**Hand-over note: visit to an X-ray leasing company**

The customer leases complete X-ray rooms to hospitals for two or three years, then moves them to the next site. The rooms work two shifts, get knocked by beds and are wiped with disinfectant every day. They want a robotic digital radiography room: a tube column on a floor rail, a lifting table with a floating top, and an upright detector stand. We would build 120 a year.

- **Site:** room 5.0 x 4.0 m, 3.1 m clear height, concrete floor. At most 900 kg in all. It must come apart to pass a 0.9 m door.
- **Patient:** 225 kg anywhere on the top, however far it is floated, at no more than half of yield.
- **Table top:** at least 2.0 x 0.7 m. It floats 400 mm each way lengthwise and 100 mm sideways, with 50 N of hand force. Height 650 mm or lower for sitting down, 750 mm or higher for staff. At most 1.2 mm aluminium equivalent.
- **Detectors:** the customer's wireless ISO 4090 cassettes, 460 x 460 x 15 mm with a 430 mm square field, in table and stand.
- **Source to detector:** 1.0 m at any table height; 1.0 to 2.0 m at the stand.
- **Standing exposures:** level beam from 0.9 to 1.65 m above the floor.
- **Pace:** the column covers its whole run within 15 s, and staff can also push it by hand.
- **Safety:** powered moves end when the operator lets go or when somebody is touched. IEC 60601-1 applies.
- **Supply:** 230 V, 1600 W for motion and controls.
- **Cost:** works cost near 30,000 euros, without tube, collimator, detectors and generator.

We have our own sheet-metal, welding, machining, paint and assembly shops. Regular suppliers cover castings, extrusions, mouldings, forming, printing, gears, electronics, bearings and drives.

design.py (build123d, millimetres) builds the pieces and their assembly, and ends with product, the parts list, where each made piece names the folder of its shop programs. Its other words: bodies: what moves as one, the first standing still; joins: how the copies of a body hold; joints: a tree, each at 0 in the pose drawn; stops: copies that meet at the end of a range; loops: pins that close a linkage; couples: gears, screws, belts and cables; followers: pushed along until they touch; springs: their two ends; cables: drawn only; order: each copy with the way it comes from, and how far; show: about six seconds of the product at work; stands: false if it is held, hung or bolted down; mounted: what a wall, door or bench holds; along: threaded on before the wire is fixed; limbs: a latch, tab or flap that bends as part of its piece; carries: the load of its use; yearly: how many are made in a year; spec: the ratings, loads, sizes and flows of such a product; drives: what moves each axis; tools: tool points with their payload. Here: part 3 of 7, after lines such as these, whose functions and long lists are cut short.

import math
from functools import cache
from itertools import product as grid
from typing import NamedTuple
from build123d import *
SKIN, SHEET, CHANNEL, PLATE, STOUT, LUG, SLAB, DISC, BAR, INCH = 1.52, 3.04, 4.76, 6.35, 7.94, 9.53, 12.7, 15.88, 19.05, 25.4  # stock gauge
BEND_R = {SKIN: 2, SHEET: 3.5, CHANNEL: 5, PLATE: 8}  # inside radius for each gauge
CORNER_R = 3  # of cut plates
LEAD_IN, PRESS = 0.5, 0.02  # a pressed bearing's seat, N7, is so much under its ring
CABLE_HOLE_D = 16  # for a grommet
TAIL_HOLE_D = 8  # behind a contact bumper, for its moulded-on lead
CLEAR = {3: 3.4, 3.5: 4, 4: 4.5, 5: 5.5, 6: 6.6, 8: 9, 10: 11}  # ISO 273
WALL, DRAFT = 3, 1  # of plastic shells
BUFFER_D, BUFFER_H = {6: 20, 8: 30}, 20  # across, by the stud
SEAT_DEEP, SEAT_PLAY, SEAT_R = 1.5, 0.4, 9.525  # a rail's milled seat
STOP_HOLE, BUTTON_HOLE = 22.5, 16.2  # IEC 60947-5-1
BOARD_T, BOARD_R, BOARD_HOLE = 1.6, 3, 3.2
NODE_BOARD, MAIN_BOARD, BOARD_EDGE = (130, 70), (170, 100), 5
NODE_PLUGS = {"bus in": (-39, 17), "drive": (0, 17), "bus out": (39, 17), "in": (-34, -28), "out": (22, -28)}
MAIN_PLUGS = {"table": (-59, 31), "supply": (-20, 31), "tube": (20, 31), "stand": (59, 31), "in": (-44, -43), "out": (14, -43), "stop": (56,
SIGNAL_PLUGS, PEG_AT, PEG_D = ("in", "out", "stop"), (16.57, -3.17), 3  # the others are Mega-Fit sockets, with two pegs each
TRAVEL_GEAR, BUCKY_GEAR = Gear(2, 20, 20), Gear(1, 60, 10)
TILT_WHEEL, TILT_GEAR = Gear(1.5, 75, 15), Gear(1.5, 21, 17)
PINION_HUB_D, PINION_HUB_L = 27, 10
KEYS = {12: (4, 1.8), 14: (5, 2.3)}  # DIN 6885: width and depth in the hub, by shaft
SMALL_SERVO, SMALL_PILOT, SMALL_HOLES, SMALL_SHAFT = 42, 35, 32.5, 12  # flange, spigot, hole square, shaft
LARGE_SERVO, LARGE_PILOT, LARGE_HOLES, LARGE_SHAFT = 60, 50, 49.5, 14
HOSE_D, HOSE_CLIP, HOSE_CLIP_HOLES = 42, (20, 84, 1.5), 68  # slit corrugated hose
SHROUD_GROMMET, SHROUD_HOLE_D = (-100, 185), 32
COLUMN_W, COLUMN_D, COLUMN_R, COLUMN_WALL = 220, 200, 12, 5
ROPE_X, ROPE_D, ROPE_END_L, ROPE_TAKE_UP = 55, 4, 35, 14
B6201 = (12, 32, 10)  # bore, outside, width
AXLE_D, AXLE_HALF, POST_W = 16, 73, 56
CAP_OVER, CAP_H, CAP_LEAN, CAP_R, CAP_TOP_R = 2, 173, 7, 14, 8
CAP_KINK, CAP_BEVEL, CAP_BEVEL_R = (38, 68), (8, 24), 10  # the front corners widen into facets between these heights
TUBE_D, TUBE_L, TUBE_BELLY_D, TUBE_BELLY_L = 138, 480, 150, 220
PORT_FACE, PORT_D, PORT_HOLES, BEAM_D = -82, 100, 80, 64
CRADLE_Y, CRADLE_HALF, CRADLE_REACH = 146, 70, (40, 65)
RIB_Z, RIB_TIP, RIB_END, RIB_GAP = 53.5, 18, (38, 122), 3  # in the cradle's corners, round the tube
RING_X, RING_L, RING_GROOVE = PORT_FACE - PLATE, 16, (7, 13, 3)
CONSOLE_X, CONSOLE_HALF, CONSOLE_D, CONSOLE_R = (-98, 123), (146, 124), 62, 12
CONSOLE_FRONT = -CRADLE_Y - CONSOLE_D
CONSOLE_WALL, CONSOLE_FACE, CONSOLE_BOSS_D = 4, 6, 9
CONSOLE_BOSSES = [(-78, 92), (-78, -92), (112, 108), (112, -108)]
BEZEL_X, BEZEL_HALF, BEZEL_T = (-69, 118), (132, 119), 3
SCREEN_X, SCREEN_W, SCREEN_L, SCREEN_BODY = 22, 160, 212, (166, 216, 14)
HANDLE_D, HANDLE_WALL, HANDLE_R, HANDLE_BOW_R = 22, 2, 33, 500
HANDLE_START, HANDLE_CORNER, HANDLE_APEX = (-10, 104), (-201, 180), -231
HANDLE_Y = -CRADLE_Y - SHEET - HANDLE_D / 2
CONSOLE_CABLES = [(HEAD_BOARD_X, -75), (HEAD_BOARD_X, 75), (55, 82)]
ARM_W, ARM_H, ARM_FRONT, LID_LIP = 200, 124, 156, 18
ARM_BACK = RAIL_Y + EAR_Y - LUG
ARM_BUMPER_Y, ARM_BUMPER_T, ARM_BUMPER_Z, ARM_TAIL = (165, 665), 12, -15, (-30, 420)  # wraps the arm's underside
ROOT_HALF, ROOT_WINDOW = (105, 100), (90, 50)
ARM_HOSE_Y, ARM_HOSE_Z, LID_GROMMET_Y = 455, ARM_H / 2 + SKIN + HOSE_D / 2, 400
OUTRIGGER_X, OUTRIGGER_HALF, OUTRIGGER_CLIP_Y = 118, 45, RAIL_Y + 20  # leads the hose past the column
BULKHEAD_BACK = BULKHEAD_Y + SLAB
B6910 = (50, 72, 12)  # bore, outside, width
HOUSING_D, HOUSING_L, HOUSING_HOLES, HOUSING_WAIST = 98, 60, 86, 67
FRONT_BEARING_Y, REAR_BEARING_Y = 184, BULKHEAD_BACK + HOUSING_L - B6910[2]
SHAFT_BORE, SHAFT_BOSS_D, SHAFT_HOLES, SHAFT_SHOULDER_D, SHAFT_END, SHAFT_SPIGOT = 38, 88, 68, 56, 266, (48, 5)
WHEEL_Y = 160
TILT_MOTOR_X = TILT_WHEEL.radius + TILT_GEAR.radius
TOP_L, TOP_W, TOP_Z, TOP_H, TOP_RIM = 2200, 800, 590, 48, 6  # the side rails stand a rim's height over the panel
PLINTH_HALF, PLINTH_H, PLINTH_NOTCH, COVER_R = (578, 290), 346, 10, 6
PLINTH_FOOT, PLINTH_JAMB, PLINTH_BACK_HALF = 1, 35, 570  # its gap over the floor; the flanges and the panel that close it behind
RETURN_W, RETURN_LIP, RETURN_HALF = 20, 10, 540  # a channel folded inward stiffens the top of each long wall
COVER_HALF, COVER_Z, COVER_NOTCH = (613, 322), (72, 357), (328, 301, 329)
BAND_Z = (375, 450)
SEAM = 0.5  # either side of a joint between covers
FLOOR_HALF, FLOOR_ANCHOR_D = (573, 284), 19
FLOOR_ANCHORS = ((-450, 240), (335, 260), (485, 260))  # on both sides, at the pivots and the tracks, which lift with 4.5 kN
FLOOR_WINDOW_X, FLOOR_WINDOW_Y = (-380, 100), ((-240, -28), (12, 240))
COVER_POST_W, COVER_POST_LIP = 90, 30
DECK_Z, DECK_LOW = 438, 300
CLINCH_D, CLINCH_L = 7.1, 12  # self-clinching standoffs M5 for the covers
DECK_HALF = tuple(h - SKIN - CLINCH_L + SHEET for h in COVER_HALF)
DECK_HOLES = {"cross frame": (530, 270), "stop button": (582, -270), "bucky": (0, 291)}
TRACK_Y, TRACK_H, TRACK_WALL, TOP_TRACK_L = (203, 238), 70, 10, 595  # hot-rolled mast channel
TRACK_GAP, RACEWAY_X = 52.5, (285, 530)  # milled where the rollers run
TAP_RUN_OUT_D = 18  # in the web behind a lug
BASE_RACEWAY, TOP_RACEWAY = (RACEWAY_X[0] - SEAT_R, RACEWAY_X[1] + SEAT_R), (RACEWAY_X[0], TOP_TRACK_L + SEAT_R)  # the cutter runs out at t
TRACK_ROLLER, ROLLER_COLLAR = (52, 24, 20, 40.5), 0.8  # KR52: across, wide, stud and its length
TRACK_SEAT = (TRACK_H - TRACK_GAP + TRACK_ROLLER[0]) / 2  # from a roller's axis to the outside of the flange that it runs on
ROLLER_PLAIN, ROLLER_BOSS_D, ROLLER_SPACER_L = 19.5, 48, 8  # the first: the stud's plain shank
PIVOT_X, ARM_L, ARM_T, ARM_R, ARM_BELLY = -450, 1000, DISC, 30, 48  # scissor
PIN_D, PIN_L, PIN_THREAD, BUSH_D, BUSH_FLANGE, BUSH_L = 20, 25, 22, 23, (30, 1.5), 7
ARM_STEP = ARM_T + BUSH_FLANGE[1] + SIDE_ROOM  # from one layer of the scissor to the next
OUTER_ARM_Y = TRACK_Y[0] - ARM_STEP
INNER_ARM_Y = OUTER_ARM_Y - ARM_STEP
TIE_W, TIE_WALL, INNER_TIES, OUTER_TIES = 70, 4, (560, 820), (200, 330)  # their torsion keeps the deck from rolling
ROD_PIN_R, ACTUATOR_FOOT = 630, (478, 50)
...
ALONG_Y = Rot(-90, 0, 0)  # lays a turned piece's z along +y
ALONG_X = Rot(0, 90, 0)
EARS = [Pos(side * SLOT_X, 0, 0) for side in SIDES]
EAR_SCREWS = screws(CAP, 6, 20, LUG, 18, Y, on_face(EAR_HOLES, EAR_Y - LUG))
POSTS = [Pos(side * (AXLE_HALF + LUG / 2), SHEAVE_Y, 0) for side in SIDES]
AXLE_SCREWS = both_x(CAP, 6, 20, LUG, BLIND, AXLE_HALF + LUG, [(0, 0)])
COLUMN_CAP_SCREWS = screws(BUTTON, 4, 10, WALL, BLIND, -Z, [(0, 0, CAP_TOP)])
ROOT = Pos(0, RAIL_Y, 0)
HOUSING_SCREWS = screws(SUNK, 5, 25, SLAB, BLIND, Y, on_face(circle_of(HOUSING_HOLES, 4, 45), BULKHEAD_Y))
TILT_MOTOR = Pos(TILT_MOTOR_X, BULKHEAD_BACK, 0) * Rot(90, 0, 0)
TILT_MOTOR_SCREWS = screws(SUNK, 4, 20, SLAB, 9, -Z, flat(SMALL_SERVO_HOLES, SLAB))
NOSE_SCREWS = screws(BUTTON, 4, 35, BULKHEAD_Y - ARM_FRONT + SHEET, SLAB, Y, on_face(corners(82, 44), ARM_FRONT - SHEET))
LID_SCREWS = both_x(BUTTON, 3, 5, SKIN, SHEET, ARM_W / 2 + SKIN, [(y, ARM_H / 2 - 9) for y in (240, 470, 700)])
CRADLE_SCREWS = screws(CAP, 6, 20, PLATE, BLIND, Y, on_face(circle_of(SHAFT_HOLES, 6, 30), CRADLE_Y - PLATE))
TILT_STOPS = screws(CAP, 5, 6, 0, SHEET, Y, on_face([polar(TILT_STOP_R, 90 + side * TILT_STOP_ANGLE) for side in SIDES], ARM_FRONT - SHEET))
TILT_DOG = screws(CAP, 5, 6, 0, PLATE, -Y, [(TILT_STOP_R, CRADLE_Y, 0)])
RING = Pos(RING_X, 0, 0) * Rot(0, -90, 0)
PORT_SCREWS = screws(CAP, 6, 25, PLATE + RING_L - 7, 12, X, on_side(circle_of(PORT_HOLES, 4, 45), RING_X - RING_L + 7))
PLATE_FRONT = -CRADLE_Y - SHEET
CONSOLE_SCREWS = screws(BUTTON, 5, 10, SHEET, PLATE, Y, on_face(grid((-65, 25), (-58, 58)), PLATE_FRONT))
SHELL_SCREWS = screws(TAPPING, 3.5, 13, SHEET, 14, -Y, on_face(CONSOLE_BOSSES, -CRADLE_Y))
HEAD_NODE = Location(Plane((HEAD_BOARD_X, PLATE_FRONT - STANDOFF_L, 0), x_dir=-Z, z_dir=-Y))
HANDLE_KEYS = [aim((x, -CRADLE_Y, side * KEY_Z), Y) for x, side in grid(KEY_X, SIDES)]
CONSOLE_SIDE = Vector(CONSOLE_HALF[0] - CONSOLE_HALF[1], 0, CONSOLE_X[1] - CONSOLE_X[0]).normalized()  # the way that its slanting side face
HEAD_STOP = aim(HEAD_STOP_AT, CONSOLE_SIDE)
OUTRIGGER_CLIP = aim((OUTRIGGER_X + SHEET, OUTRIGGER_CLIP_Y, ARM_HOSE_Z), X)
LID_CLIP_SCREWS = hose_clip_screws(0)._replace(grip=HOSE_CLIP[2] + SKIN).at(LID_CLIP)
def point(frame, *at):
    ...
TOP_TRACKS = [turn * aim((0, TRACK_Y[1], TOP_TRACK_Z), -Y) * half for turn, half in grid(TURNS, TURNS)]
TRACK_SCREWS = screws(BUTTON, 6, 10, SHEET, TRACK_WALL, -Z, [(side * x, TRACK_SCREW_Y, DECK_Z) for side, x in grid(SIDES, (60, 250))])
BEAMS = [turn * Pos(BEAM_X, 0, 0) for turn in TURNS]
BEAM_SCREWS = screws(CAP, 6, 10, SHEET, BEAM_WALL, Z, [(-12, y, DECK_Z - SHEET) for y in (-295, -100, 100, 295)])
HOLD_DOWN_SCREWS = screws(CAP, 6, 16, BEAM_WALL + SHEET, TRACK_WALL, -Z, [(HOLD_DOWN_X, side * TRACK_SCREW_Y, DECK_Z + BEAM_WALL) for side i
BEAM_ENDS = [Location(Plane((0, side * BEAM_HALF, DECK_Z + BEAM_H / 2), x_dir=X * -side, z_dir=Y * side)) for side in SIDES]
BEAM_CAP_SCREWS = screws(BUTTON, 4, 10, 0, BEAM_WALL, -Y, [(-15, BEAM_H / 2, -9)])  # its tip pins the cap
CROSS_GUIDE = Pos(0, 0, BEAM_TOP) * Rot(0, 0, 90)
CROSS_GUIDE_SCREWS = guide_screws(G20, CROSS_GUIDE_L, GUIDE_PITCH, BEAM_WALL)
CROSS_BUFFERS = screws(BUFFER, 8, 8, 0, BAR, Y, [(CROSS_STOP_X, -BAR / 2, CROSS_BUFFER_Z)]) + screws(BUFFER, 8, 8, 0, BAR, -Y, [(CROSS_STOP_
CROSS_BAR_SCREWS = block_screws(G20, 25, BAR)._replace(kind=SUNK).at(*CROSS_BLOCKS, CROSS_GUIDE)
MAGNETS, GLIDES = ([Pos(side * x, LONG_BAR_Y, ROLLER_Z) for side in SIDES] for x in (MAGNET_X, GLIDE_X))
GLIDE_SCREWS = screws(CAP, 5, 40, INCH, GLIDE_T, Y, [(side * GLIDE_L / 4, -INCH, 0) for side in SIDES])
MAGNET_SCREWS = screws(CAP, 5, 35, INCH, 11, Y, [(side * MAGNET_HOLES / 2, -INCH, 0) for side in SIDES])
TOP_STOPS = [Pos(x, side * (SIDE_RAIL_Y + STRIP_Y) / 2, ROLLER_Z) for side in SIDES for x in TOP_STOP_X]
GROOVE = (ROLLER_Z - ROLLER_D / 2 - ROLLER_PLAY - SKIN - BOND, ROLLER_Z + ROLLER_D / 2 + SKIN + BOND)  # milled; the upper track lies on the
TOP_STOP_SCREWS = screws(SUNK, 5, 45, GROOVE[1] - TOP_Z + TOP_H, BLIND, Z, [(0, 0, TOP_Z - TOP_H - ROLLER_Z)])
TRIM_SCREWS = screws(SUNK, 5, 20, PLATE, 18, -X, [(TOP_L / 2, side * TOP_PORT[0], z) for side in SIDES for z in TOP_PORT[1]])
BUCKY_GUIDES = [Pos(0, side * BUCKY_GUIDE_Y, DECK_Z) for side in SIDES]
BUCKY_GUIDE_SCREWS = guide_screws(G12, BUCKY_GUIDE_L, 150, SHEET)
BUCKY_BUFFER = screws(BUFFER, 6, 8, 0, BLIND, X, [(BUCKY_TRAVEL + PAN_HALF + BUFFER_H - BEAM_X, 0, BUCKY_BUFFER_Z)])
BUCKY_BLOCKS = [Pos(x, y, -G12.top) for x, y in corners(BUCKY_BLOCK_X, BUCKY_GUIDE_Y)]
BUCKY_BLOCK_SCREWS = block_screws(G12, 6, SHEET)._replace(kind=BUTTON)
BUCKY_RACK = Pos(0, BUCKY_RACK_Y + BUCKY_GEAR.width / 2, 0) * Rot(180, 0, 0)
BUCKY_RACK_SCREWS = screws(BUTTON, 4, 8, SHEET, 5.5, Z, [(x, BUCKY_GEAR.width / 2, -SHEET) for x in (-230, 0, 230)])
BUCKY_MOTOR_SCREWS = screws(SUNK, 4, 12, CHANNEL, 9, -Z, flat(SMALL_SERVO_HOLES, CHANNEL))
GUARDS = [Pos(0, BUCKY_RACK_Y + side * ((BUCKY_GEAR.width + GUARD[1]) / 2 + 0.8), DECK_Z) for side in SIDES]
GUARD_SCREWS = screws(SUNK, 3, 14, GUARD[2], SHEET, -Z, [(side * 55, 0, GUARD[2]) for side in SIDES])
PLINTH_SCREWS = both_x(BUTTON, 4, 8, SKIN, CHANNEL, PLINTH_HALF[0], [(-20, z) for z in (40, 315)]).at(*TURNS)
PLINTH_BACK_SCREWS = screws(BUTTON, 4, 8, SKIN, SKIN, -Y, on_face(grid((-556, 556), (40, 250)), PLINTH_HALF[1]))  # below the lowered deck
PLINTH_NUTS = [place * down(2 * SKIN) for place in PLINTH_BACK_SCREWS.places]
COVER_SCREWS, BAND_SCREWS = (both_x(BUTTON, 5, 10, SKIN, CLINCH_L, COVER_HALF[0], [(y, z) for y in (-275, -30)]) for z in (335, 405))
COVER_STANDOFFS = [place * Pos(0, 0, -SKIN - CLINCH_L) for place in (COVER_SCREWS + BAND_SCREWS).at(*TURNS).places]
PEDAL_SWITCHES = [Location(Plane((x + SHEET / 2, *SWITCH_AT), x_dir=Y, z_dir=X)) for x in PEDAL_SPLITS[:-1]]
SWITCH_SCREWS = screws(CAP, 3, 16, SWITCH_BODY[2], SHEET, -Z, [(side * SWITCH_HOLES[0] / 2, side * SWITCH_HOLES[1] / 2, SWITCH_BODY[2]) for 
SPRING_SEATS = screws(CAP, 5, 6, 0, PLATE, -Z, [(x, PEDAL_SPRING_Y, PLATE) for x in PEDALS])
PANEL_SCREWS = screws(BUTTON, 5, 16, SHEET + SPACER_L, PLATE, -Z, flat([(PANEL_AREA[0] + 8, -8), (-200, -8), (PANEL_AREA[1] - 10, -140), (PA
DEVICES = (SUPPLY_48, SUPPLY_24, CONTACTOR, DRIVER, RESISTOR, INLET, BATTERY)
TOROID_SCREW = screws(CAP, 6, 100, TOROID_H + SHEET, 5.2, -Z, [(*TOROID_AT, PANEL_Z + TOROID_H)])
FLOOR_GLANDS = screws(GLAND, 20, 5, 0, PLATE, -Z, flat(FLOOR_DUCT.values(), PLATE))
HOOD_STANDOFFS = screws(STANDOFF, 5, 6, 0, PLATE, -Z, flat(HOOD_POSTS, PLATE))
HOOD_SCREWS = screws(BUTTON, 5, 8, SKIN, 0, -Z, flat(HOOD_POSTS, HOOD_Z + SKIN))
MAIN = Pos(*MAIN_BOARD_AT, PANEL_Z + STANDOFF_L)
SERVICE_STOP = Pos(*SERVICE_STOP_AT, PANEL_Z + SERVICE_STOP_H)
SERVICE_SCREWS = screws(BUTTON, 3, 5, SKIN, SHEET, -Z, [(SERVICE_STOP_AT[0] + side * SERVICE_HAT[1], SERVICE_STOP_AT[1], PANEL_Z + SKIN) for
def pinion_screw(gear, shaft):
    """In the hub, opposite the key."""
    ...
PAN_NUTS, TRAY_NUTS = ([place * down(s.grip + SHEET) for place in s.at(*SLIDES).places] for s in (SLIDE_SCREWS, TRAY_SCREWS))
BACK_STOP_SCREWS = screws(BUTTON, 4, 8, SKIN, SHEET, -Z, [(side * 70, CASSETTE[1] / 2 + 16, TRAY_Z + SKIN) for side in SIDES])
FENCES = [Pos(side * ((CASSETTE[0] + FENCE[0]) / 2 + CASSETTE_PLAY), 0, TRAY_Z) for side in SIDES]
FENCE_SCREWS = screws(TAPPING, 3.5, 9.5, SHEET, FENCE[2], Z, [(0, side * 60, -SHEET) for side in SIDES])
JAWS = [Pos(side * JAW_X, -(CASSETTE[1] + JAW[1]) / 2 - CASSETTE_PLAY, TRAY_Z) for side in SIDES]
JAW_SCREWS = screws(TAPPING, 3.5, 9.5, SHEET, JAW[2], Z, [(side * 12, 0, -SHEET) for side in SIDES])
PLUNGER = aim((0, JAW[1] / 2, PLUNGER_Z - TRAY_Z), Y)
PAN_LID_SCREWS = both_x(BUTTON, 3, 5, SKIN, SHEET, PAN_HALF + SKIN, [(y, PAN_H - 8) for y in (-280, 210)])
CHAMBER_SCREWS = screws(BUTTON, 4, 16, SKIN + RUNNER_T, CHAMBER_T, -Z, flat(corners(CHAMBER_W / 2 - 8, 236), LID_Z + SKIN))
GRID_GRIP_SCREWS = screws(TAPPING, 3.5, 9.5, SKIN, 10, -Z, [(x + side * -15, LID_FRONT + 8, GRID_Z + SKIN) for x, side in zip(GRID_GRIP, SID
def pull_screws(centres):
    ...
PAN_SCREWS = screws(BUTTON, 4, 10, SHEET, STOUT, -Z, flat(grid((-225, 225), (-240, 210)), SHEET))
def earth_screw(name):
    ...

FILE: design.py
@cache
def make_sheave_axle():
    journal, shoulder = B6201[0] / 2, ROPE_X - B6201[2] / 2
    half = [(AXLE_D / 2, shoulder), (journal, shoulder), (journal, AXLE_HALF - LEAD_IN), (journal - LEAD_IN, AXLE_HALF), (0, AXLE_HALF)]
    with BuildPart() as axle:
        turned(*half, *((r, -z) for r, z in half[::-1]))
        tapped(AXLE_SCREWS.within(ALONG_X))
    return axle.part


def column_cap_form(inset):
    """The cap's outside, or with an inset its hollow: the upper front leans back between two facets."""
    (low, high), top = CAP_KINK, CAP_H - inset
    with BuildPart() as form:
        for rise, bevel in ((0, CAP_BEVEL[0]), (low, CAP_BEVEL[0]), (high, CAP_BEVEL[1]), (top, CAP_BEVEL[1])):
            less = inset + rise * math.tan(math.radians(DRAFT)) - CAP_OVER
            x, y, cut = COLUMN_W / 2 - less, COLUMN_D / 2 - less, bevel - inset * (2 - math.sqrt(2))
            front = CAP_LEAN * max(rise - low, 0) / (CAP_H - low) - y
            with BuildSketch(level(SLAB + rise)):
                add(outline(*mirrored((x - cut, front, CAP_BEVEL_R - inset), (x, front + cut, CAP_BEVEL_R - inset), (x, y, CAP_R - inset))))
        loft(ruled=True)
        fillet(form.edges().group_by(Axis.Z)[-1], CAP_TOP_R - inset)
    return form.part


@cache
def make_column_cap():
    with BuildPart() as cap:
        add(column_cap_form(0))
        add(column_cap_form(WALL), mode=CUT)
        clearance(COLUMN_CAP_SCREWS.at(*POSTS))
    return cap.part


def pinion(gear, shaft):
    key, keyway = KEYS[shaft]
    with BuildPart() as wheel:
        with BuildSketch():
            add(involute_wheel(gear))
        extrude(amount=gear.width)
        boss(PINION_HUB_D, PINION_HUB_L, Z, (0, 0, gear.width))
        bore(shaft, gear.width + PINION_HUB_L, Z, (0, 0, 0))
        block((0, -shaft / 2 - keyway), (-key / 2, key / 2), (0, gear.width + PINION_HUB_L), CUT)
        tapped(pinion_screw(gear, shaft))
    return wheel.part


@cache
def make_travel_pinion():
    return pinion(TRAVEL_GEAR, LARGE_SHAFT)


@cache
def make_tilt_pinion():
    return pinion(TILT_GEAR, SMALL_SHAFT)


@cache
def make_bucky_pinion():
    return pinion(BUCKY_GEAR, SMALL_SHAFT)


# ================================================================ arm and head
@cache
def make_root_plate():
    with BuildPart() as plate:
        with BuildSketch(upright(ARM_BACK + LUG)):
            RectangleRounded(2 * ROOT_HALF[0], 2 * ROOT_HALF[1], 8)
            add(span(0, OUTRIGGER_X, ARM_HOSE_Z - OUTRIGGER_HALF, ROOT_HALF[1]))
            RectangleRounded(2 * ROOT_WINDOW[0], 2 * ROOT_WINDOW[1], 8, mode=CUT)
        extrude(amount=LUG)
        clearance(EAR_SCREWS.at(*EARS).at(ROOT))
    return plate.part


@cache
def make_outrigger():
    with BuildPart() as plate:
        with BuildSketch(across(OUTRIGGER_X)):
            add(span(ARM_BACK - 6, OUTRIGGER_CLIP_Y + HOSE_CLIP[0], ARM_HOSE_Z - OUTRIGGER_HALF, ARM_HOSE_Z + OUTRIGGER_HALF, CORNER_R))
        extrude(amount=SHEET)
        tapped(hose_clip_screws(SHEET).at(OUTRIGGER_CLIP))
    return plate.part


@cache
def make_arm():
    x, z = ARM_W / 2, ARM_H / 2
    with BuildPart() as arm:
        with BuildSketch(upright(ARM_BACK)):
            add(folded([(-x, z - BEND_R[SKIN]), (-x, -z), (x, -z), (x, z - BEND_R[SKIN])], SHEET))
        extrude(amount=ARM_BACK - ARM_FRONT)
        bore(TAIL_HOLE_D, SHEET, Z, (*ARM_TAIL, -z))
        tapped(LID_SCREWS)
    return arm.part


@cache
def make_arm_lid():
    x, z = ARM_W / 2 + SKIN, ARM_H / 2 + SKIN
    with BuildPart() as lid:
        with BuildSketch(upright(ARM_BACK - 7)):
            add(folded([(x, z - LID_LIP), (x, z), (-x, z), (-x, z - LID_LIP)], SKIN))
        extrude(amount=ARM_BACK - 7 - ARM_FRONT)
        bore(SHROUD_HOLE_D, SKIN, Z, (0, LID_GROMMET_Y, ARM_H / 2))
        clearance(LID_SCREWS, LID_CLIP_SCREWS)
    return lid.part


@cache
def make_bulkhead():
    x, z = ARM_W / 2 - SHEET, ARM_H / 2 - SHEET
    with BuildPart() as plate:
        with BuildSketch(upright(BULKHEAD_BACK)):
            add(span(-x, x, -z, z, BEND_R[SHEET] + 1))
            Circle(B6910[1] / 2, mode=CUT)
            with Locations((TILT_MOTOR_X, 0)):
                Circle(SMALL_PILOT / 2, mode=CUT)
        extrude(amount=SLAB)
        clearance(HOUSING_SCREWS, TILT_MOTOR_SCREWS.at(TILT_MOTOR))
        tapped(NOSE_SCREWS, earth_screw("arm"))
    return plate.part


@cache
def make_nose_plate():
    with BuildPart() as plate:
        with BuildSketch(upright(ARM_FRONT)):
            RectangleRounded(ARM_W + 2 * SKIN, ARM_H + 2 * SKIN, CORNER_R)
            Circle(SHAFT_BOSS_D / 2 + 1, mode=CUT)
        extrude(amount=SHEET)
        clearance(NOSE_SCREWS)
        tapped(TILT_STOPS)
    return plate.part


@cache
def make_tilt_housing():
    seat, waist, front, back = (B6910[1] - PRESS) / 2, HOUSING_WAIST / 2, BULKHEAD_BACK, BULKHEAD_BACK + HOUSING_L
    with BuildPart() as housing:
        turned((seat + LEAD_IN, front), (HOUSING_D / 2 - LEAD_IN, front), (HOUSING_D / 2, front + LEAD_IN), (HOUSING_D / 2, back - LEAD_IN), (HOUSING_D / 2 - LEAD_IN, back),
               (seat + LEAD_IN, back), (seat, back - LEAD_IN), (seat, REAR_BEARING_Y), (waist, REAR_BEARING_Y), (waist, FRONT_BEARING_Y + B6910[2]),
               (seat, FRONT_BEARING_Y + B6910[2]), (seat, front + LEAD_IN))
        tapped(HOUSING_SCREWS.within(ALONG_Y))
    return housing.part


@cache
def make_tilt_shaft():
    """Hollow for the bus and the stator lead; the wheel is cut on it, and its end has an M50 x 1.5 thread."""
    hole, spigot, journal, nose = SHAFT_BORE / 2, SHAFT_SPIGOT[0] / 2, B6910[0] / 2, CRADLE_Y - SHAFT_SPIGOT[1]
    with BuildPart() as shaft:
        with BuildSketch(level(WHEEL_Y)):
            add(involute_wheel(TILT_WHEEL))
            Circle(hole, mode=CUT)
        extrude(amount=TILT_WHEEL.width)
        turned((hole + 1, nose), (spigot - LEAD_IN, nose), (spigot, nose + LEAD_IN), (spigot, CRADLE_Y), (SHAFT_BOSS_D / 2, CRADLE_Y), (SHAFT_BOSS_D / 2, WHEEL_Y), (SHAFT_SHOULDER_D / 2, WHEEL_Y),
               (SHAFT_SHOULDER_D / 2, FRONT_BEARING_Y), (journal, FRONT_BEARING_Y), (journal, SHAFT_END - 1), (journal - 1, SHAFT_END), (hole + 1, SHAFT_END), (hole, SHAFT_END - 1), (hole, nose + 1))
        tapped(CRADLE_SCREWS.within(ALONG_Y))
    return shaft.part


@cache
def make_cradle():
    with BuildPart() as cradle:
        with BuildSketch():
            add(folded([(CRADLE_REACH[1], CRADLE_Y), (RING_X, CRADLE_Y), (RING_X, -CRADLE_Y), (CRADLE_REACH[0], -CRADLE_Y)], PLATE))
        extrude(amount=CRADLE_HALF, both=True)
        fillet(cradle.edges().filter_by(Axis.Y).filter_by(lambda e: e.center().X > 0), 10)
        bore(SHAFT_SPIGOT[0] + 0.3, PLATE, -Y, (0, CRADLE_Y, 0))
        bore(BEAM_D, PLATE, X, (RING_X, 0, 0))
        clearance(CRADLE_SCREWS, PORT_SCREWS)
        tapped(CONSOLE_SCREWS, TILT_DOG, earth_screw("cradle"))
    return cradle.part


@cache
def make_cradle_rib():
    """Four of them, welded in, box the cradle's corners from the port to the shaft and to the console: the head's weight tilts the beam 1.4 mrad."""
    web, leg, clear = PORT_FACE, CRADLE_Y - PLATE, TUBE_BELLY_D / 2 + RIB_GAP
    with BuildPart() as rib:
        with BuildSketch():
            add(outline((web, RIB_TIP), (web, leg, BEND_R[PLATE] + 1), (RIB_END[0], leg), (*RIB_END, 5), (-4, clear - 8), (-clear + 8, RIB_TIP)))
            Circle(clear, mode=CUT)
        extrude(amount=SHEET / 2, both=True)
    return rib.part


@cache
def make_port_ring():
    """The collimator hangs by three set screws in its groove."""
    out, (near, far, deep) = PORT_D / 2 - 0.05, RING_GROOVE
    with BuildPart() as ring:
        turned((BEAM_D / 2, 0), (out, 0), (out, near - 0.5), (PORT_D / 2 - deep, near - 0.5), (PORT_D / 2 - deep, far + 0.5), (out, far + 0.5), (out, RING_L - LEAD_IN), (out - LEAD_IN, RING_L), (BEAM_D / 2, RING_L))
        clearance(PORT_SCREWS.within(RING))
        counterbore(PORT_SCREWS.within(RING), 11, RING_L)
    return ring.part


def console_outline(inset, radius):
    (left, right), (wide, narrow) = CONSOLE_X, CONSOLE_HALF
    return outline((left + inset, inset - wide, radius), (right - inset, inset - narrow, radius), (right - inset, narrow - inset, radius), (left + inset, wide - inset, radius))


def bezel_outline(play):
    (left, right), (wide, narrow) = BEZEL_X, BEZEL_HALF
    return outline((left - play, -wide - play, 4), (right + play, -narrow - play, 8), (right + play, narrow + play, 8), (left - play, wide + play, 4))


@cache
def make_console_plate():
    with BuildPart() as plate:
        with BuildSketch(upright(-CRADLE_Y)):
            add(console_outline(CONSOLE_WALL + 0.4, CONSOLE_R - CONSOLE_WALL))
            with Locations(*CONSOLE_CABLES):
                Circle(CABLE_HOLE_D / 2, mode=CUT)
        extrude(amount=SHEET)
        bore(BUTTON_HOLE, SHEET, -Y, *(place.position for place in HANDLE_KEYS))
        clearance(CONSOLE_SCREWS, SHELL_SCREWS)
        tapped(standoffs(NODE_BOARD, SHEET).at(HEAD_NODE), earth_screw("handle"))
    return plate.part


def bent(points, diameter, wall=None):
    """Rod or tube along corners in the x, y plane."""
    path = trace(points, False)
    start = (Vector(*points[1][:2]) - Vector(*points[0][:2])).normalized()
    with BuildPart() as rod:
        with BuildSketch(Plane(Vector(*points[0]), x_dir=Z, z_dir=start)):
            Circle(diameter / 2)
            if wall:
                Circle(diameter / 2 - wall, mode=CUT)
        sweep(path=path)
    return rod.part


HANDLE_PATH = [HANDLE_START, (*HANDLE_CORNER, HANDLE_R), (HANDLE_APEX, 0, HANDLE_BOW_R), (HANDLE_CORNER[0], -HANDLE_CORNER[1], HANDLE_R), (HANDLE_START[0], -HANDLE_START[1])]


@cache
def make_loop_handle():
    return bent(HANDLE_PATH, HANDLE_D, HANDLE_WALL)


@cache
def make_console_shell():
    """Its two horns run out along the handle."""
    (left, right), (wide, narrow) = CONSOLE_X, CONSOLE_HALF
    way = (Vector(*HANDLE_CORNER) - Vector(*HANDLE_START)).normalized()
    tip, out = Vector(*HANDLE_START) + way * 128, Vector(way.Y, -way.X) * (HANDLE_D / 2 + 3)
    half = [(right, narrow, CONSOLE_R), (*tuple(tip - way * 57 + out)[:2], 60), (*tuple(tip + out)[:2], 2), (*tuple(tip - out)[:2], 2), (left, 124, 30)]
    with BuildPart() as shell:
        with BuildSketch(upright(-CRADLE_Y)):
            add(outline(*half, *((x, -z, r) for x, z, r in half[::-1])))
        extrude(amount=CONSOLE_D)
        with BuildSketch():  # the front falls away toward the handle
            add(outline((BEZEL_X[0] - 14, CONSOLE_FRONT, 25), (right + 1, CONSOLE_FRONT), (right + 1, -CRADLE_Y), (left - 40, -CRADLE_Y), (left - 40, HANDLE_Y - HANDLE_D / 2 - 1)))
        extrude(amount=2 * wide, both=True, mode=Mode.INTERSECT)
        with BuildSketch(upright(-CRADLE_Y)):
            add(console_outline(CONSOLE_WALL, CONSOLE_R - CONSOLE_WALL))
        extrude(amount=CONSOLE_D - CONSOLE_FACE - 6, mode=CUT)
        with BuildSketch(upright(-CRADLE_Y)):
            add(bezel_outline(-3))
        extrude(amount=CONSOLE_D - CONSOLE_FACE, mode=CUT)
        for side in SIDES:  # saddles over the handle's legs
            with BuildSketch(Plane((HANDLE_START[0], HANDLE_Y, side * HANDLE_START[1]), x_dir=Y, z_dir=(way.X, 0, side * way.Y))):
                Circle(HANDLE_D / 2 + 0.4)
                Rectangle(HANDLE_D, HANDLE_D + 0.8, align=(Align.MIN, Align.CENTER))
            extrude(amount=160, mode=CUT)
        boss(CONSOLE_BOSS_D, CONSOLE_D - CONSOLE_FACE - SHEET, -Y, *on_face(CONSOLE_BOSSES, PLATE_FRONT))
        bore(2.8, SHELL_SCREWS.wall, -Y, *on_face(CONSOLE_BOSSES, PLATE_FRONT))
        bore(42, 2, CONSOLE_SIDE, HEAD_STOP.position)  # flats for the stop's collar and its contacts
        bore(32, 2, -CONSOLE_SIDE, point(HEAD_STOP, 0, 0, -WALL))
        bore(STOP_HOLE, WALL + 1, -CONSOLE_SIDE, HEAD_STOP.position)
        with BuildSketch(upright(CONSOLE_FRONT + BEZEL_T)):
            add(bezel_outline(0.3))
        extrude(amount=BEZEL_T, mode=CUT)
        with BuildSketch(upright(CONSOLE_FRONT + CONSOLE_FACE)), Locations((SCREEN_X, 0)):
            RectangleRounded(SCREEN_BODY[0] + 1, SCREEN_BODY[1] + 1, 1)
        extrude(amount=CONSOLE_FACE, mode=CUT)
    return shell.part


@cache
def make_bezel():
    with BuildPart() as bezel:
        with BuildSketch(upright(CONSOLE_FRONT + BEZEL_T)):
            add(bezel_outline(0))
            with Locations((SCREEN_X, 0)):
                RectangleRounded(SCREEN_W + 0.6, SCREEN_L + 0.6, 1, mode=CUT)
        extrude(amount=BEZEL_T)
    return bezel.part


# ================================================================ table base and lift
@cache
def make_floor_plate():
    x, y, tab, front = *FLOOR_HALF, PEDAL_SPLITS[-1] + 6, KICK_FRONT + CHANNEL
    with BuildPart() as plate:
        with BuildSketch():
            add(outline(*mirrored((tab, front), (tab, -y), (x, -y, CORNER_R), (x, y, CORNER_R))))
            with Locations(*((u, side * v) for u, v in FLOOR_ANCHORS for side in SIDES)):
                Circle(FLOOR_ANCHOR_D / 2, mode=CUT)
            for window in FLOOR_WINDOW_Y:
                add(span(*FLOOR_WINDOW_X, *window, 20), mode=CUT)
        extrude(amount=PLATE)
        tapped(PANEL_SCREWS, SPRING_SEATS, FLOOR_GLANDS, HOOD_STANDOFFS, earth_screw("floor plate"))
    return plate.part


def track(ends, raceway):
    """Its back lies on z = 0."""
    deep = TRACK_Y[1] - TRACK_Y[0]
    with BuildPart() as channel:
        with BuildSketch(across(ends[0])):
            add(span(-TRACK_H / 2, TRACK_H / 2, 0, deep))
            add(span(TRACK_WALL - TRACK_H / 2, TRACK_H / 2 - TRACK_WALL, TRACK_WALL, deep), mode=CUT)
        extrude(amount=ends[1] - ends[0])
        with BuildSketch(level(TRACK_WALL)):
            add(span(*raceway, -TRACK_GAP / 2, TRACK_GAP / 2, SEAT_R))
        extrude(amount=deep, mode=CUT)
    return channel.part


@cache
def make_base_track():
    return track(RACEWAY_X, BASE_RACEWAY)


@cache
def make_top_track():
    """Two are butt-welded end to end, after milling: one takes the roller, the other the lug."""
    halves = [at.inverse() for at in TOP_TRACKS[:2]]
    with BuildPart() as channel:
        add(track((0, TOP_TRACK_L), TOP_RACEWAY))
        bore(TAP_RUN_OUT_D, TRACK_WALL, Z, (-PIVOT_X, 0, 0))
        tapped(TRACK_SCREWS.at(*halves), HOLD_DOWN_SCREWS.at(*BEAMS).at(*halves), earth_screw("top track").at(halves[1]))
    return channel.part


@cache
def make_base_lug():
    with BuildPart() as lug:
        with BuildSketch(upright(SLAB)):
            add(outline(*mirrored((50, -TRACK_SEAT), (50, 8 - TRACK_SEAT), (20, ARM_R, 15))))
        extrude(amount=SLAB)
        bore(16, SLAB, Y, (0, 0, 0))  # M16
    return lug.part


@cache
def make_track_lug():
    """Holds the whole thread, for no spanner would reach a nut in the channel."""
    with BuildPart() as lug:
        with BuildSketch(upright(BAR)):
            add(span(-40, 40, -TRACK_ROLLER[0] / 2, TRACK_ROLLER[0] / 2))  # the rollers' play, in the milled seat
        extrude(amount=BAR)
        bore(16, BAR, Y, (0, 0, 0))  # M16
    return lug.part


def scissor_arm(middle_hole):
    with BuildPart() as arm:
        with BuildSketch(upright(ARM_T)):
            add(outline((-ARM_R, -ARM_R, ARM_R - 1), (ARM_L / 2, -ARM_BELLY, 500), (ARM_L + ARM_R, -ARM_R, ARM_R - 1), (ARM_L + ARM_R, ARM_R, ARM_R - 1), (ARM_L / 2, ARM_BELLY, 500), (-ARM_R, ARM_R, ARM_R - 1)))
        extrude(amount=ARM_T)
        bore(BUSH_D, ARM_T, Y, (0, 0, 0))
        bore(middle_hole, ARM_T, Y, (ARM_L / 2, 0, 0))
        bore(TRACK_ROLLER[2], ARM_T, Y, (ARM_L, 0, 0))
    return arm.part


@cache
def make_inner_arm():
    return scissor_arm(BUSH_D)  # M20 x 1.5 for the roller


@cache
def make_outer_arm():
    return scissor_arm(16)  # M16


@cache
def make_roller_boss():
    """Welded on an inner arm, it holds the roller's shank out in the track's plane."""
    with BuildPart() as ring:
        boss(ROLLER_BOSS_D, ARM_STEP, Z, (0, 0, 0))
        bore(TRACK_ROLLER[2], ARM_STEP, Z, (0, 0, 0))
    return ring.part


def tie(half):
    with BuildPart() as tube:
        with BuildSketch(Plane.XZ):
            RectangleRounded(TIE_W, TIE_W, 2 * TIE_WALL)
            RectangleRounded(TIE_W - 2 * TIE_WALL, TIE_W - 2 * TIE_WALL, TIE_WALL, mode=CUT)
        extrude(amount=half, both=True)
        bore(5.5, TIE_WALL, Z, (0, half / 2, -TIE_W / 2))  # vent for welding
    return tube.part


@cache
def make_inner_tie():
    return tie(INNER_ARM_Y)


@cache
def make_outer_tie():
    return tie(OUTER_ARM_Y)


@cache
def make_rod_lug():
    root, half = INNER_TIES[0] + TIE_W / 2 - ROD_PIN_R, TIE_W / 2 - 2 * TIE_WALL
    with BuildPart() as lug:
        with BuildSketch(upright(LUG)):
            add(outline((root, -half), (FORK_R, -half, half), (FORK_R, half, half), (root, half)))
        extrude(amount=LUG)
        bore(FORK_PIN_D, LUG, Y, (0, 0, 0))
    return lug.part


@cache
def make_foot_lug():
    low = PLATE - ACTUATOR_FOOT[1]
    with BuildPart() as lug:
        with BuildSketch(upright(LUG)):
            add(outline((-18, low), (65, low), (65, low + 10), (8, 18, 15), (-18, 18, 15)))
        extrude(amount=LUG)
        bore(FORK_PIN_D, LUG, Y, (0, 0, 0))
    return lug.part


@cache
def make_cover_post():
    out, half = PLINTH_HALF[0] - SKIN, COVER_POST_W / 2
    with BuildPart() as post:
        with BuildSketch(level(PLATE)):
            add(folded([(out - COVER_POST_LIP, -half), (out, -half), (out, half), (out - COVER_POST_LIP, half)], CHANNEL))
        extrude(amount=PLINTH_H - PLATE - 15)
        tapped(PLINTH_SCREWS)
    return post.part


def half_cover(half, low, high):
    """A front cover with both legs to the table's middle; turned round, it is the rear one."""
    x, y = half
    with BuildPart() as cover:
        with BuildSketch(level(low)):
            add(folded([(-x, -SEAM), (-x, -y), (x, -y), (x, -SEAM)], SKIN, COVER_R))
        extrude(amount=high - low)
    return cover.part


def top_return():
    """The channel on the upper edge of the plinth's front."""
    y, top = PLINTH_HALF[1], PLINTH_H + setback(SKIN)
    with BuildPart() as channel:
        with BuildSketch(Plane.YZ):
            add(folded([(RETURN_W - y, top - RETURN_LIP), (RETURN_W - y, top), (-y, top), (-y, PLINTH_H - RETURN_W)], SKIN))
        extrude(amount=RETURN_HALF, both=True)
    return channel.part


@cache
def make_plinth():
    (x, y), reach = PLINTH_HALF, PEDAL_SPLITS[-1] + 7
    with BuildPart() as cover:
        with BuildSketch(level(PLINTH_FOOT)):
            add(folded([(PLINTH_JAMB - x, y - SKIN), (-x, y - SKIN), (-x, -y), (x, -y), (x, y - SKIN), (x - PLINTH_JAMB, y - SKIN)], SKIN, COVER_R))
        extrude(amount=PLINTH_H - PLINTH_FOOT)
        block((-reach, reach), (-y, 10 - y), (0, KICK_H - 1), CUT)  # passes the pedals' plate and the leads
        add(top_return())
        for side in SIDES:
            block((-x, x), (side * (TRACK_Y[0] - 5), side * (TRACK_Y[1] + 5)), (PLINTH_H - PLINTH_NOTCH, PLINTH_H), CUT)  # under the top tracks
        clearance(PLINTH_SCREWS)
        clinch_holes(PLINTH_NUTS)
    return cover.part


@cache
def make_plinth_back():
    """Opens the base for service at any height of the table: its foot swings out, and its top comes down from behind the deck."""
    with BuildPart() as panel:
        block((-PLINTH_BACK_HALF, PLINTH_BACK_HALF), (PLINTH_HALF[1] - SKIN, PLINTH_HALF[1]), (PLINTH_FOOT, PLINTH_H - RETURN_W))
        add(TURNS[1] * top_return())
        clearance(PLINTH_BACK_SCREWS)
    return panel.part


@cache
def make_upper_cover():
    wide, narrow, low = COVER_NOTCH
    with BuildPart() as cover:
        add(half_cover(COVER_HALF, *COVER_Z))
        with BuildSketch(upright(SKIN - COVER_HALF[1])):
            add(outline(*mirrored((narrow, low, 5), (wide, COVER_Z[1]))))
        extrude(amount=SKIN, mode=CUT)
        clearance(COVER_SCREWS)
    return cover.part


@cache
def make_frame_band():
    reach = BEAM_X - BEAM_CAP[0] / 2 - 1
    with BuildPart() as band:
        add(half_cover(COVER_HALF, BAND_Z[0], DECK_Z - 4))
        block((-reach, reach), (-COVER_HALF[1], SKIN - COVER_HALF[1]), BAND_Z)  # rises between the beams
        clearance(BAND_SCREWS)
    return band.part


@cache
def make_deck():
    x, y = DECK_HALF
    with BuildPart() as deck:
        with BuildSketch(Plane.XZ):
            add(folded([(x, DECK_LOW), (x, DECK_Z), (-x, DECK_Z), (-x, DECK_LOW)], SHEET))
        extrude(amount=y - setback(SHEET) - 1, both=True)
        with BuildSketch(Plane.YZ):
            add(folded([(y, DECK_LOW), (y, DECK_Z), (-y, DECK_Z), (-y, DECK_LOW)], SHEET))
        extrude(amount=x - setback(SHEET) - 1, both=True)
        with BuildSketch(level(DECK_Z)):
            add(span(-26, 26, BUCKY_RACK_Y - 8, BUCKY_RACK_Y + 30, 3))  # the pinion stands through, with room to push it on
            with Locations(*DECK_HOLES.values()):
                Circle(CABLE_HOLE_D / 2)
        extrude(amount=-SHEET, mode=CUT)
        clearance(TRACK_SCREWS.at(*TURNS), BEAM_SCREWS.at(*BEAMS), HOLD_DOWN_SCREWS.at(*BEAMS))
        tapped(BUCKY_GUIDE_SCREWS.at(*BUCKY_GUIDES), GUARD_SCREWS.at(*GUARDS))
        with Locations(*COVER_STANDOFFS):
            Cylinder(CLINCH_D / 2, SHEET, align=FROM_BASE, mode=CUT)
    return deck.part


@cache
def make_bucky_motor_plate():
    top = DECK_Z - SHEET - BUCKY_PINION_Z
    with BuildPart() as plate:
        with BuildSketch():
            add(outline(*mirrored((45, -top), (45, 0), (SMALL_SERVO / 2 + 5, SMALL_SERVO / 2 + 5, 5))))
            Circle(SMALL_PILOT / 2 + 0.25, mode=CUT)  # room to set the mesh
        extrude(amount=CHANNEL)
        clearance(BUCKY_MOTOR_SCREWS)
    return plate.part

@cache
def make_pinion_guard():
    with BuildPart() as guard:
        with BuildSketch():
            Rectangle(*GUARD[:2])
        extrude(amount=GUARD[2])
        clearance(GUARD_SCREWS)
    return guard.part


@cache
def make_beam():
    with BuildPart() as beam:
        with BuildSketch(Plane.XZ), Locations((0, DECK_Z + BEAM_H / 2)):
            RectangleRounded(BEAM_W, BEAM_H, 1.5 * BEAM_WALL)
            RectangleRounded(BEAM_W - 2 * BEAM_WALL, BEAM_H - 2 * BEAM_WALL, BEAM_WALL / 2, mode=CUT)
        extrude(amount=BEAM_HALF, both=True)
        bore(CABLE_HOLE_D + 6, BEAM_WALL, Z, (DECK_HOLES["stop button"][0] - BEAM_X, DECK_HOLES["stop button"][1], DECK_Z))
        bore(HOLD_DOWN_ACCESS_D, 2 * BEAM_WALL, -Z, *((HOLD_DOWN_X, side * TRACK_SCREW_Y, BEAM_TOP) for side in SIDES))  # ways in for the screws and their key
        clearance(HOLD_DOWN_SCREWS)
        tapped(BEAM_CAP_SCREWS.at(*BEAM_ENDS), BEAM_SCREWS, CROSS_GUIDE_SCREWS.at(CROSS_GUIDE))
    return beam.part


@cache
def make_cross_stop():
    """Carries a buffer on each face for the cross frame, and one on its edge for the bucky."""
    with BuildPart() as lug:
        with BuildSketch(upright(BAR / 2)):
            add(span(-BEAM_W / 2 - CROSS_STOP_W, -BEAM_W / 2, *CROSS_STOP_Z))
        extrude(amount=BAR)
        tapped(CROSS_BUFFERS.only(0), BUCKY_BUFFER)
    return lug.part


def beam_cap_form(inset):
    """The cap's outside, or with an inset the hollow of its spigot."""
    width, height, thick = BEAM_CAP
    less = 2 * (BEAM_WALL + inset) + 0.4
    with BuildPart() as form:
        with BuildSketch():
            RectangleRounded(BEAM_W - less, BEAM_H - less, 5 - inset)
        extrude(amount=-BEAM_CAP_SPIGOT, taper=-DRAFT if inset else DRAFT)
        if inset:
            fillet(form.edges().group_by(Axis.Z)[-1], 1)
        else:
            with BuildSketch():
                RectangleRounded(width, height, 5)
            extrude(amount=thick, taper=DRAFT)
            fillet(form.edges().group_by(Axis.Z)[-1], 2)
    return form.part


@cache
def make_beam_cap():
    with BuildPart() as cap:
        add(beam_cap_form(0))
        add(beam_cap_form(SPIGOT_WALL), mode=CUT)
        bore(CLEAR[4], BEAM_WALL + 2 * WALL, -Y, BEAM_CAP_SCREWS.places[0].position)
    return cap.part


@cache
def make_stop_cap():
    with BuildPart() as cap:
        add(make_beam_cap())
        bore(STOP_HOLE, WALL, -Z, (0, STOP_RISE, BEAM_CAP[2]))
    return cap.part


# ================================================================ floating top
@cache
def make_cross_bar():
    with BuildPart() as bar:
        with BuildSketch(level(CROSS_BAR_Z)):
            Rectangle(CROSS_BAR_W, 2 * (LONG_BAR_Y - INCH))
        extrude(amount=BAR)
        clearance(CROSS_BAR_SCREWS)
    return bar.part


@cache
def make_cross_dog():
    near, far, side, low = -BEAM_W / 2 - DOG_GAP, -BEAM_W / 2 - DOG_GAP - CROSS_STOP_W, -CROSS_BAR_W / 2, CROSS_BUFFER_Z - BUFFER_D[8] / 2
    with BuildPart() as dog:
        with BuildSketch(upright(SLAB)):
            add(outline((far, low, CORNER_R), (near, low, CORNER_R), (near, CROSS_BAR_Z), (side, CROSS_BAR_Z), (side, CROSS_BAR_Z + BAR - 5), (far, CROSS_BAR_Z + BAR - 5, CORNER_R)))
        extrude(amount=SLAB)
    return dog.part


@cache
def make_long_bar():
    reach = BEAM_X + CROSS_BAR_W / 2 + 8
    with BuildPart() as bar:
        with BuildSketch(upright(LONG_BAR_Y)):
            add(span(-reach, reach, *LONG_BAR_Z))
        extrude(amount=INCH)
        bore(ROLLER_STUD[0], INCH, -Y, *{(side * x, LONG_BAR_Y, ROLLER_Z) for side in SIDES for x in ROLLER_X})  # M10 x 1
        bore(CLEAR[6], INCH, -Y, *(place.position for place in MAGNETS))  # the magnets' leads
        clearance(MAGNET_SCREWS.at(*MAGNETS), GLIDE_SCREWS.at(*GLIDES))
    return bar.part


def rim_corners():
    """The raised edge of the top, from the panel outward."""
    return (SIDE_RAIL_Y, TOP_Z), (SIDE_RAIL_Y + 2, TOP_Z + TOP_RIM, 3), (TOP_W / 2, TOP_Z + TOP_RIM, 4)


def side_rail_section(stock=0):
    """With a stock, the groove as extruded."""
    low, ledge, seat, floor = TOP_Z - TOP_H, SIDE_RAIL_Y - LEDGE[0], TOP_Z - PANEL_EDGE[1], STRIP_Y + SHEET
    with BuildSketch() as section:
        add(outline(*rim_corners(), (TOP_W / 2, low, 3), (SIDE_RAIL_Y, low, 1), (SIDE_RAIL_Y, seat - LEDGE[1]), (ledge, seat - LEDGE[1], 1), (ledge, seat, 1), (SIDE_RAIL_Y, seat)))
        add(span(SIDE_RAIL_Y, floor, GROOVE[0] + stock, GROOVE[1] - stock), mode=CUT)
        add(span(*RAIL_HOLLOW[0], *RAIL_HOLLOW[1], 5), mode=CUT)
        with Locations(*((TOP_PORT[0], z) for z in TOP_PORT[1])):
            Circle(4.2 / 2, mode=CUT)  # M5 ports
    return section.sketch


@cache
def make_side_rail():
    stops = TOP_STOP_SCREWS.at(*TOP_STOPS[2:])
    with BuildPart() as rail:
        with BuildSketch(Plane.YZ):
            add(side_rail_section())
        extrude(amount=TOP_HALF, both=True)
        clearance(stops)
        tapped(TRIM_SCREWS.at(*TURNS), stops)
    return rail.part


@cache
def make_roller_track():
    """Hard strip between the rollers and the aluminium; the stops' screws pin it."""
    with BuildPart() as track:
        with BuildSketch():
            add(span(-TOP_HALF, TOP_HALF, SIDE_RAIL_Y, SIDE_RAIL_Y + RACE_W))
            with Locations(*((place.position.X, place.position.Y) for place in TOP_STOPS[2:])):
                Circle(CLEAR[5] / 2, mode=CUT)
        extrude(amount=SKIN)
    return track.part


@cache
def make_brake_strip():
    with BuildPart() as strip:
        with BuildSketch(upright(STRIP_Y + SHEET)), Locations((0, ROLLER_Z)):
            Rectangle(2 * TOP_HALF, ROLLER_D - 1)
        extrude(amount=SHEET)
    return strip.part


@cache
def make_top_panel():
    # Carbon skins of 1.2 on a foam core, drawn as one
    edge, core, seat = SIDE_RAIL_Y - 0.2, SIDE_RAIL_Y - PANEL_EDGE[0], TOP_Z - PANEL_EDGE[1]
    with BuildPart() as panel:
        with BuildSketch(Plane.YZ):
            add(outline(*mirrored((edge, TOP_Z), (edge, seat), (core, seat), (core - PANEL_T, TOP_Z - PANEL_T))))
        extrude(amount=TOP_HALF, both=True)
    return panel.part


@cache
def make_end_trim():
    low, step, over_bar, deep = TOP_Z - TOP_H, LONG_BAR_Y - INCH - TRIM_GAP, TOP_Z - PANEL_EDGE[1] - LEDGE[1], CROSS_BAR_Z + BAR + TRIM_GAP
    with BuildPart() as trim:
        with BuildSketch(across(TOP_HALF)):
            add(outline(*mirrored(*rim_corners(), (TOP_W / 2, low, 3), (SIDE_RAIL_Y, low, 1), (SIDE_RAIL_Y, over_bar), (step, over_bar, 1), (step, deep, 2))))
        extrude(amount=PLATE)
        clearance(TRIM_SCREWS)
    return trim.part


@cache
def make_top_stop():
    """A hard elastomer block, pinned by a screw through both lips of the groove."""
    with BuildPart() as stop:
        with BuildSketch(Plane.YZ):
            Rectangle(*TOP_STOP[1:])
        extrude(amount=TOP_STOP[0] / 2, both=True)
        bore(TOP_STOP_SCREWS.d, TOP_STOP[2], Z, (0, 0, -TOP_STOP[2] / 2))
    return stop.part


@cache
def make_top_glide():
    with BuildPart() as glide:
        with BuildSketch(Plane.XZ):
            Rectangle(GLIDE_L, GLIDE_H)
        extrude(amount=-GLIDE_T)
        tapped(GLIDE_SCREWS)
    return glide.part


# ================================================================ pedals and electronics plate
def pedal_section():
    """Its spring holds the hook up against the stop rod."""
    (y, z), back, (gap, wall) = PEDAL_PIVOT, -PLINTH_HALF[1] - PEDAL_LIP_GAP, PEDAL_HOOK
    leg, tip, foot = PEDAL_STOP[0] - PEDAL_ROD_D / 2 - gap, PEDAL_STOP[0] + PEDAL_ROD_D / 2, PEDAL_STOP[1] - PEDAL_ROD_D / 2
    hook = (leg - wall, PEDAL_UNDER, 1), (leg - wall, foot - wall, 3), (tip, foot - wall, 1), (tip, foot, 1), (leg, foot, 1), (leg, PEDAL_UNDER, 1)
    with BuildSketch() as section:
        add(outline((PEDAL_FRONT, PEDAL_NOSE, 1), (PEDAL_FRONT + 3, PEDAL_NOSE, 1), (PEDAL_FRONT + 3, PEDAL_UNDER, 1), *hook, (y - 6, PEDAL_UNDER, 1), (y - 6, z - 6, 5.9), (y + 6, z - 6, 5.9),
                    (y + 6, PEDAL_LIP - 5, 0.5), (back, PEDAL_LIP - 4, 1), (back, PEDAL_LIP, 1), (y + 2, PEDAL_LIP, 2), (y + 2, PEDAL_TREAD[1], 4), (PEDAL_FRONT, PEDAL_TREAD[0], 3)))
        with Locations(PEDAL_PIVOT):
            Circle(PEDAL_ROD_D / 2 + 0.15, mode=CUT)
    return section.sketch


def pedal(pitch):
    with BuildPart() as tread:
        with BuildSketch(Plane.YZ):
            add(pedal_section())
        extrude(amount=(pitch - SHEET) / 2 - PEDAL_GAP, both=True)
    return tread.part


@cache
def make_long_pedal():
    return pedal(PEDAL_SPLITS[1] - PEDAL_SPLITS[0])


@cache
def make_short_pedal():
    return pedal(PEDAL_SPLITS[2] - PEDAL_SPLITS[1])


@cache
def make_pedal_lug():
    front, back, (near, far), (low, high) = KICK_FRONT + CHANNEL, -PLINTH_HALF[1] - 1, LUG_TOE_Y, LUG_TOE_Z
    with BuildPart() as lug:
        with BuildSketch(across(-SHEET / 2)):
            add(outline((front, PLATE), (far, PLATE), (far, high, 3), (near, high, 3), (near, low, 1), (back, low, 1), (back, PEDAL_TREAD[0], 5), (front, PEDAL_UNDER, 3)))
        extrude(amount=SHEET)
        bore(PEDAL_ROD_D + 0.3, SHEET, X, *on_side((PEDAL_PIVOT, PEDAL_STOP), -SHEET / 2))
        tapped(SWITCH_SCREWS.at(Pos(-PEDAL_SPLITS[0], 0, 0) * PEDAL_SWITCHES[0]))
    return lug.part


@cache
def make_kick_bar():
    reach = PEDAL_SPLITS[-1] + 6
    with BuildPart() as bar:
        with BuildSketch(upright(KICK_FRONT + CHANNEL)):
            add(span(-reach, reach, 0, KICK_H, 2))
        extrude(amount=CHANNEL)
    return bar.part


@cache
def make_pedal_rod():
    with BuildPart() as rod:
        with BuildSketch(Plane.YZ):
            Circle(PEDAL_ROD_D / 2)
        extrude(amount=PEDAL_SPLITS[-1] + 6, both=True)
    return rod.part


@cache
def make_pedal_spring():
    wire, outside, _ = PEDAL_SPRING
    with BuildPart() as spring:
        with BuildSketch():
            Circle(outside / 2)
            Circle(outside / 2 - wire, mode=CUT)
        extrude(amount=PEDAL_UNDER - PLATE)
    return spring.part


@cache
def make_electronics_plate():
    with BuildPart() as plate:
        with BuildSketch(level(PANEL_Z)):
            add(span(*PANEL_AREA, 6))
        extrude(amount=-SHEET)
        clearance(PANEL_SCREWS, TOROID_SCREW)
        tapped(*map(foot_screws, DEVICES), SERVICE_SCREWS, standoffs(MAIN_BOARD, SHEET).at(MAIN))
    return plate.part


@cache
def make_drip_hood():
    top = HOOD_Z + SKIN
    with BuildPart() as hood:
        with BuildSketch(across(HOOD_X[0])):
            add(folded([(HOOD_HALF, top - HOOD_LIP), (HOOD_HALF, top), (-HOOD_HALF, top), (-HOOD_HALF, top - HOOD_LIP)], SKIN))
        extrude(amount=HOOD_X[1] - HOOD_X[0])
        block((HOOD_CORNER[0], HOOD_X[1]), (-HOOD_HALF, HOOD_CORNER[1]), (top - HOOD_LIP, top), CUT)  # frees the service stop
        clearance(HOOD_SCREWS)
    return hood.part


@cache
def make_stop_bracket():
    (wall, _, foot), low = SERVICE_HAT, SKIN - SERVICE_STOP_H
    with BuildPart() as bracket:
        with BuildSketch(Plane.XZ):
            add(folded([(foot, low), (wall, low), (wall, 0), (-wall, 0), (-wall, low), (-foot, low)], SKIN))
        extrude(amount=25, both=True)
        bore(STOP_HOLE, SKIN, -Z, (0, 0, 0))
        clearance(SERVICE_SCREWS.within(SERVICE_STOP))
    return bracket.part


def board(size, plugs):
    with BuildPart() as pcb:
        with BuildSketch():
            RectangleRounded(*size, BOARD_R)
            with Locations(*board_holes(size)):
                Circle(BOARD_HOLE / 2, mode=CUT)
            with Locations(*((x + side * PEG_AT[0], y + PEG_AT[1]) for name, (x, y) in plugs.items() if name not in SIGNAL_PLUGS for side in SIDES)):
                Circle(PEG_D / 2, mode=CUT)
        extrude(amount=BOARD_T)
    return pcb.part


@cache
def make_main_board():
    return board(MAIN_BOARD, MAIN_PLUGS)


@cache
def make_node_board():
    return board(NODE_BOARD, NODE_PLUGS)


# ================================================================ bucky, for the table and the stand
@cache
def make_bucky_pan():
    with BuildPart() as pan:
        with BuildSketch(upright(PAN_Y[1])):
            add(folded([(-PAN_HALF, PAN_H), (-PAN_HALF, 0), (PAN_HALF, 0), (PAN_HALF, PAN_H)], SHEET))
        extrude(amount=PAN_Y[1] - PAN_Y[0])
        bore(CABLE_HOLE_D, SHEET, Z, (*PAN_CABLE, 0))
        bore(SLIDE_ACCESS_D, 2 * PAN_HALF, X, *((-PAN_HALF, y, SLIDE_Z) for y in SLIDE_RUNNER_Y))  # ways in for the runners' screws
        clinch_holes(PAN_NUTS)
        clearance(BUCKY_BLOCK_SCREWS.at(*BUCKY_BLOCKS), BUCKY_RACK_SCREWS.at(BUCKY_RACK), PAN_SCREWS)
        tapped(PAN_LID_SCREWS)
    return pan.part


@cache
def make_bucky_lid():
    x, z = PAN_HALF + SKIN, LID_Z + SKIN
    with BuildPart() as lid:
        with BuildSketch(upright(PAN_Y[1])):
            add(folded([(x, PAN_H - 16), (x, z), (-x, z), (-x, PAN_H - 16)], SKIN))
        extrude(amount=PAN_Y[1] - LID_FRONT)
        with BuildSketch(level(z)):
            RectangleRounded(FIELD + 10, FIELD + 10, 8)
        extrude(amount=-SKIN, mode=CUT)
        clearance(PAN_LID_SCREWS, CHAMBER_SCREWS)
    return lid.part


@cache
def make_tray():
    front = FRONT_Y + SHEET
    with BuildPart() as tray:
        with BuildSketch(upright(TRAY_Y)):
            add(folded([(TRAY_HALF, TRAY_LOW), (TRAY_HALF, TRAY_Z), (-TRAY_HALF, TRAY_Z), (-TRAY_HALF, TRAY_LOW)], SHEET))
        extrude(amount=TRAY_Y - front - setback(SHEET) - 1)
        with BuildSketch(Plane.YZ):
            add(folded([(0, TRAY_Z), (front, TRAY_Z), (front, TRAY_LOW)], SHEET))
        extrude(amount=TRAY_HALF - setback(SHEET) - 1, both=True)
        clinch_holes(TRAY_NUTS)
        clearance(FENCE_SCREWS.at(*FENCES), JAW_SCREWS.at(*JAWS), pull_screws(PULL_TABLE), pull_screws(PULL_STAND))
        tapped(BACK_STOP_SCREWS)
    return tray.part


@cache
def make_cassette_stop():
    """The cassette's rear edge goes under its lip; then the front edge is pressed down past the jaws' balls."""
    (length, lip, foot, high), edge = BACK_STOP, CASSETTE[1] / 2
    with BuildPart() as stop:
        with BuildSketch(Plane.YZ):
            add(folded([(edge - lip, TRAY_Z + high), (edge, TRAY_Z + high), (edge, TRAY_Z), (edge + foot, TRAY_Z)], SKIN))
        extrude(amount=length / 2, both=True)
        clearance(BACK_STOP_SCREWS)
    return stop.part


def tray_block(size, pattern):
    with BuildPart() as bar:
        with BuildSketch():
            Rectangle(*size[:2])
        extrude(amount=size[2])
        bore(2.8, size[2], Z, *(place.position + Z * SHEET for place in pattern.places))
    return bar.part


@cache
def make_cassette_fence():
    return tray_block(FENCE, FENCE_SCREWS)


@cache
def make_cassette_jaw():
    with BuildPart() as jaw:
        add(tray_block(JAW, JAW_SCREWS))
        bore(6, JAW[1], -Y, PLUNGER.position)  # M6
    return jaw.part


def tray_front(centres):
    wide, narrow, low = FRONT_NOTCH
    with BuildPart() as front:
        with BuildSketch(upright(FRONT_Y + SHEET)):
            add(outline(*mirrored((PAN_HALF, 2, CORNER_R), (PAN_HALF, FRONT_H, CORNER_R), (wide, FRONT_H, 5), (narrow, low, 5))))
        extrude(amount=SHEET)
        clearance(pull_screws(centres))
    return front.part


@cache
def make_table_tray_front():
    return tray_front(PULL_TABLE)


@cache
def make_stand_tray_front():
    return tray_front(PULL_STAND)


@cache
def make_grid_frame():
    """Slides on the ion chamber between the runners, whose fingers drop into its notches."""
    half, (front, back), deep = GRID_FRAME_HALF, GRID_FRAME_Y, DETENT_H - RUNNER_PLAY
    with BuildPart() as frame:
        with BuildSketch(level(GRID_Z)):
            add(outline(*mirrored((half, front, 8), (half, DETENT_Y - deep - 1), (half - deep, DETENT_Y - 1), (half - deep, DETENT_Y + 1), (half, DETENT_Y + deep + 1), (half, back - 8), (half - 3, back))))
            RectangleRounded(FIELD + 4, FIELD + 4, 5, mode=CUT)
        extrude(amount=SKIN)
        clearance(GRID_GRIP_SCREWS)
    return frame.part
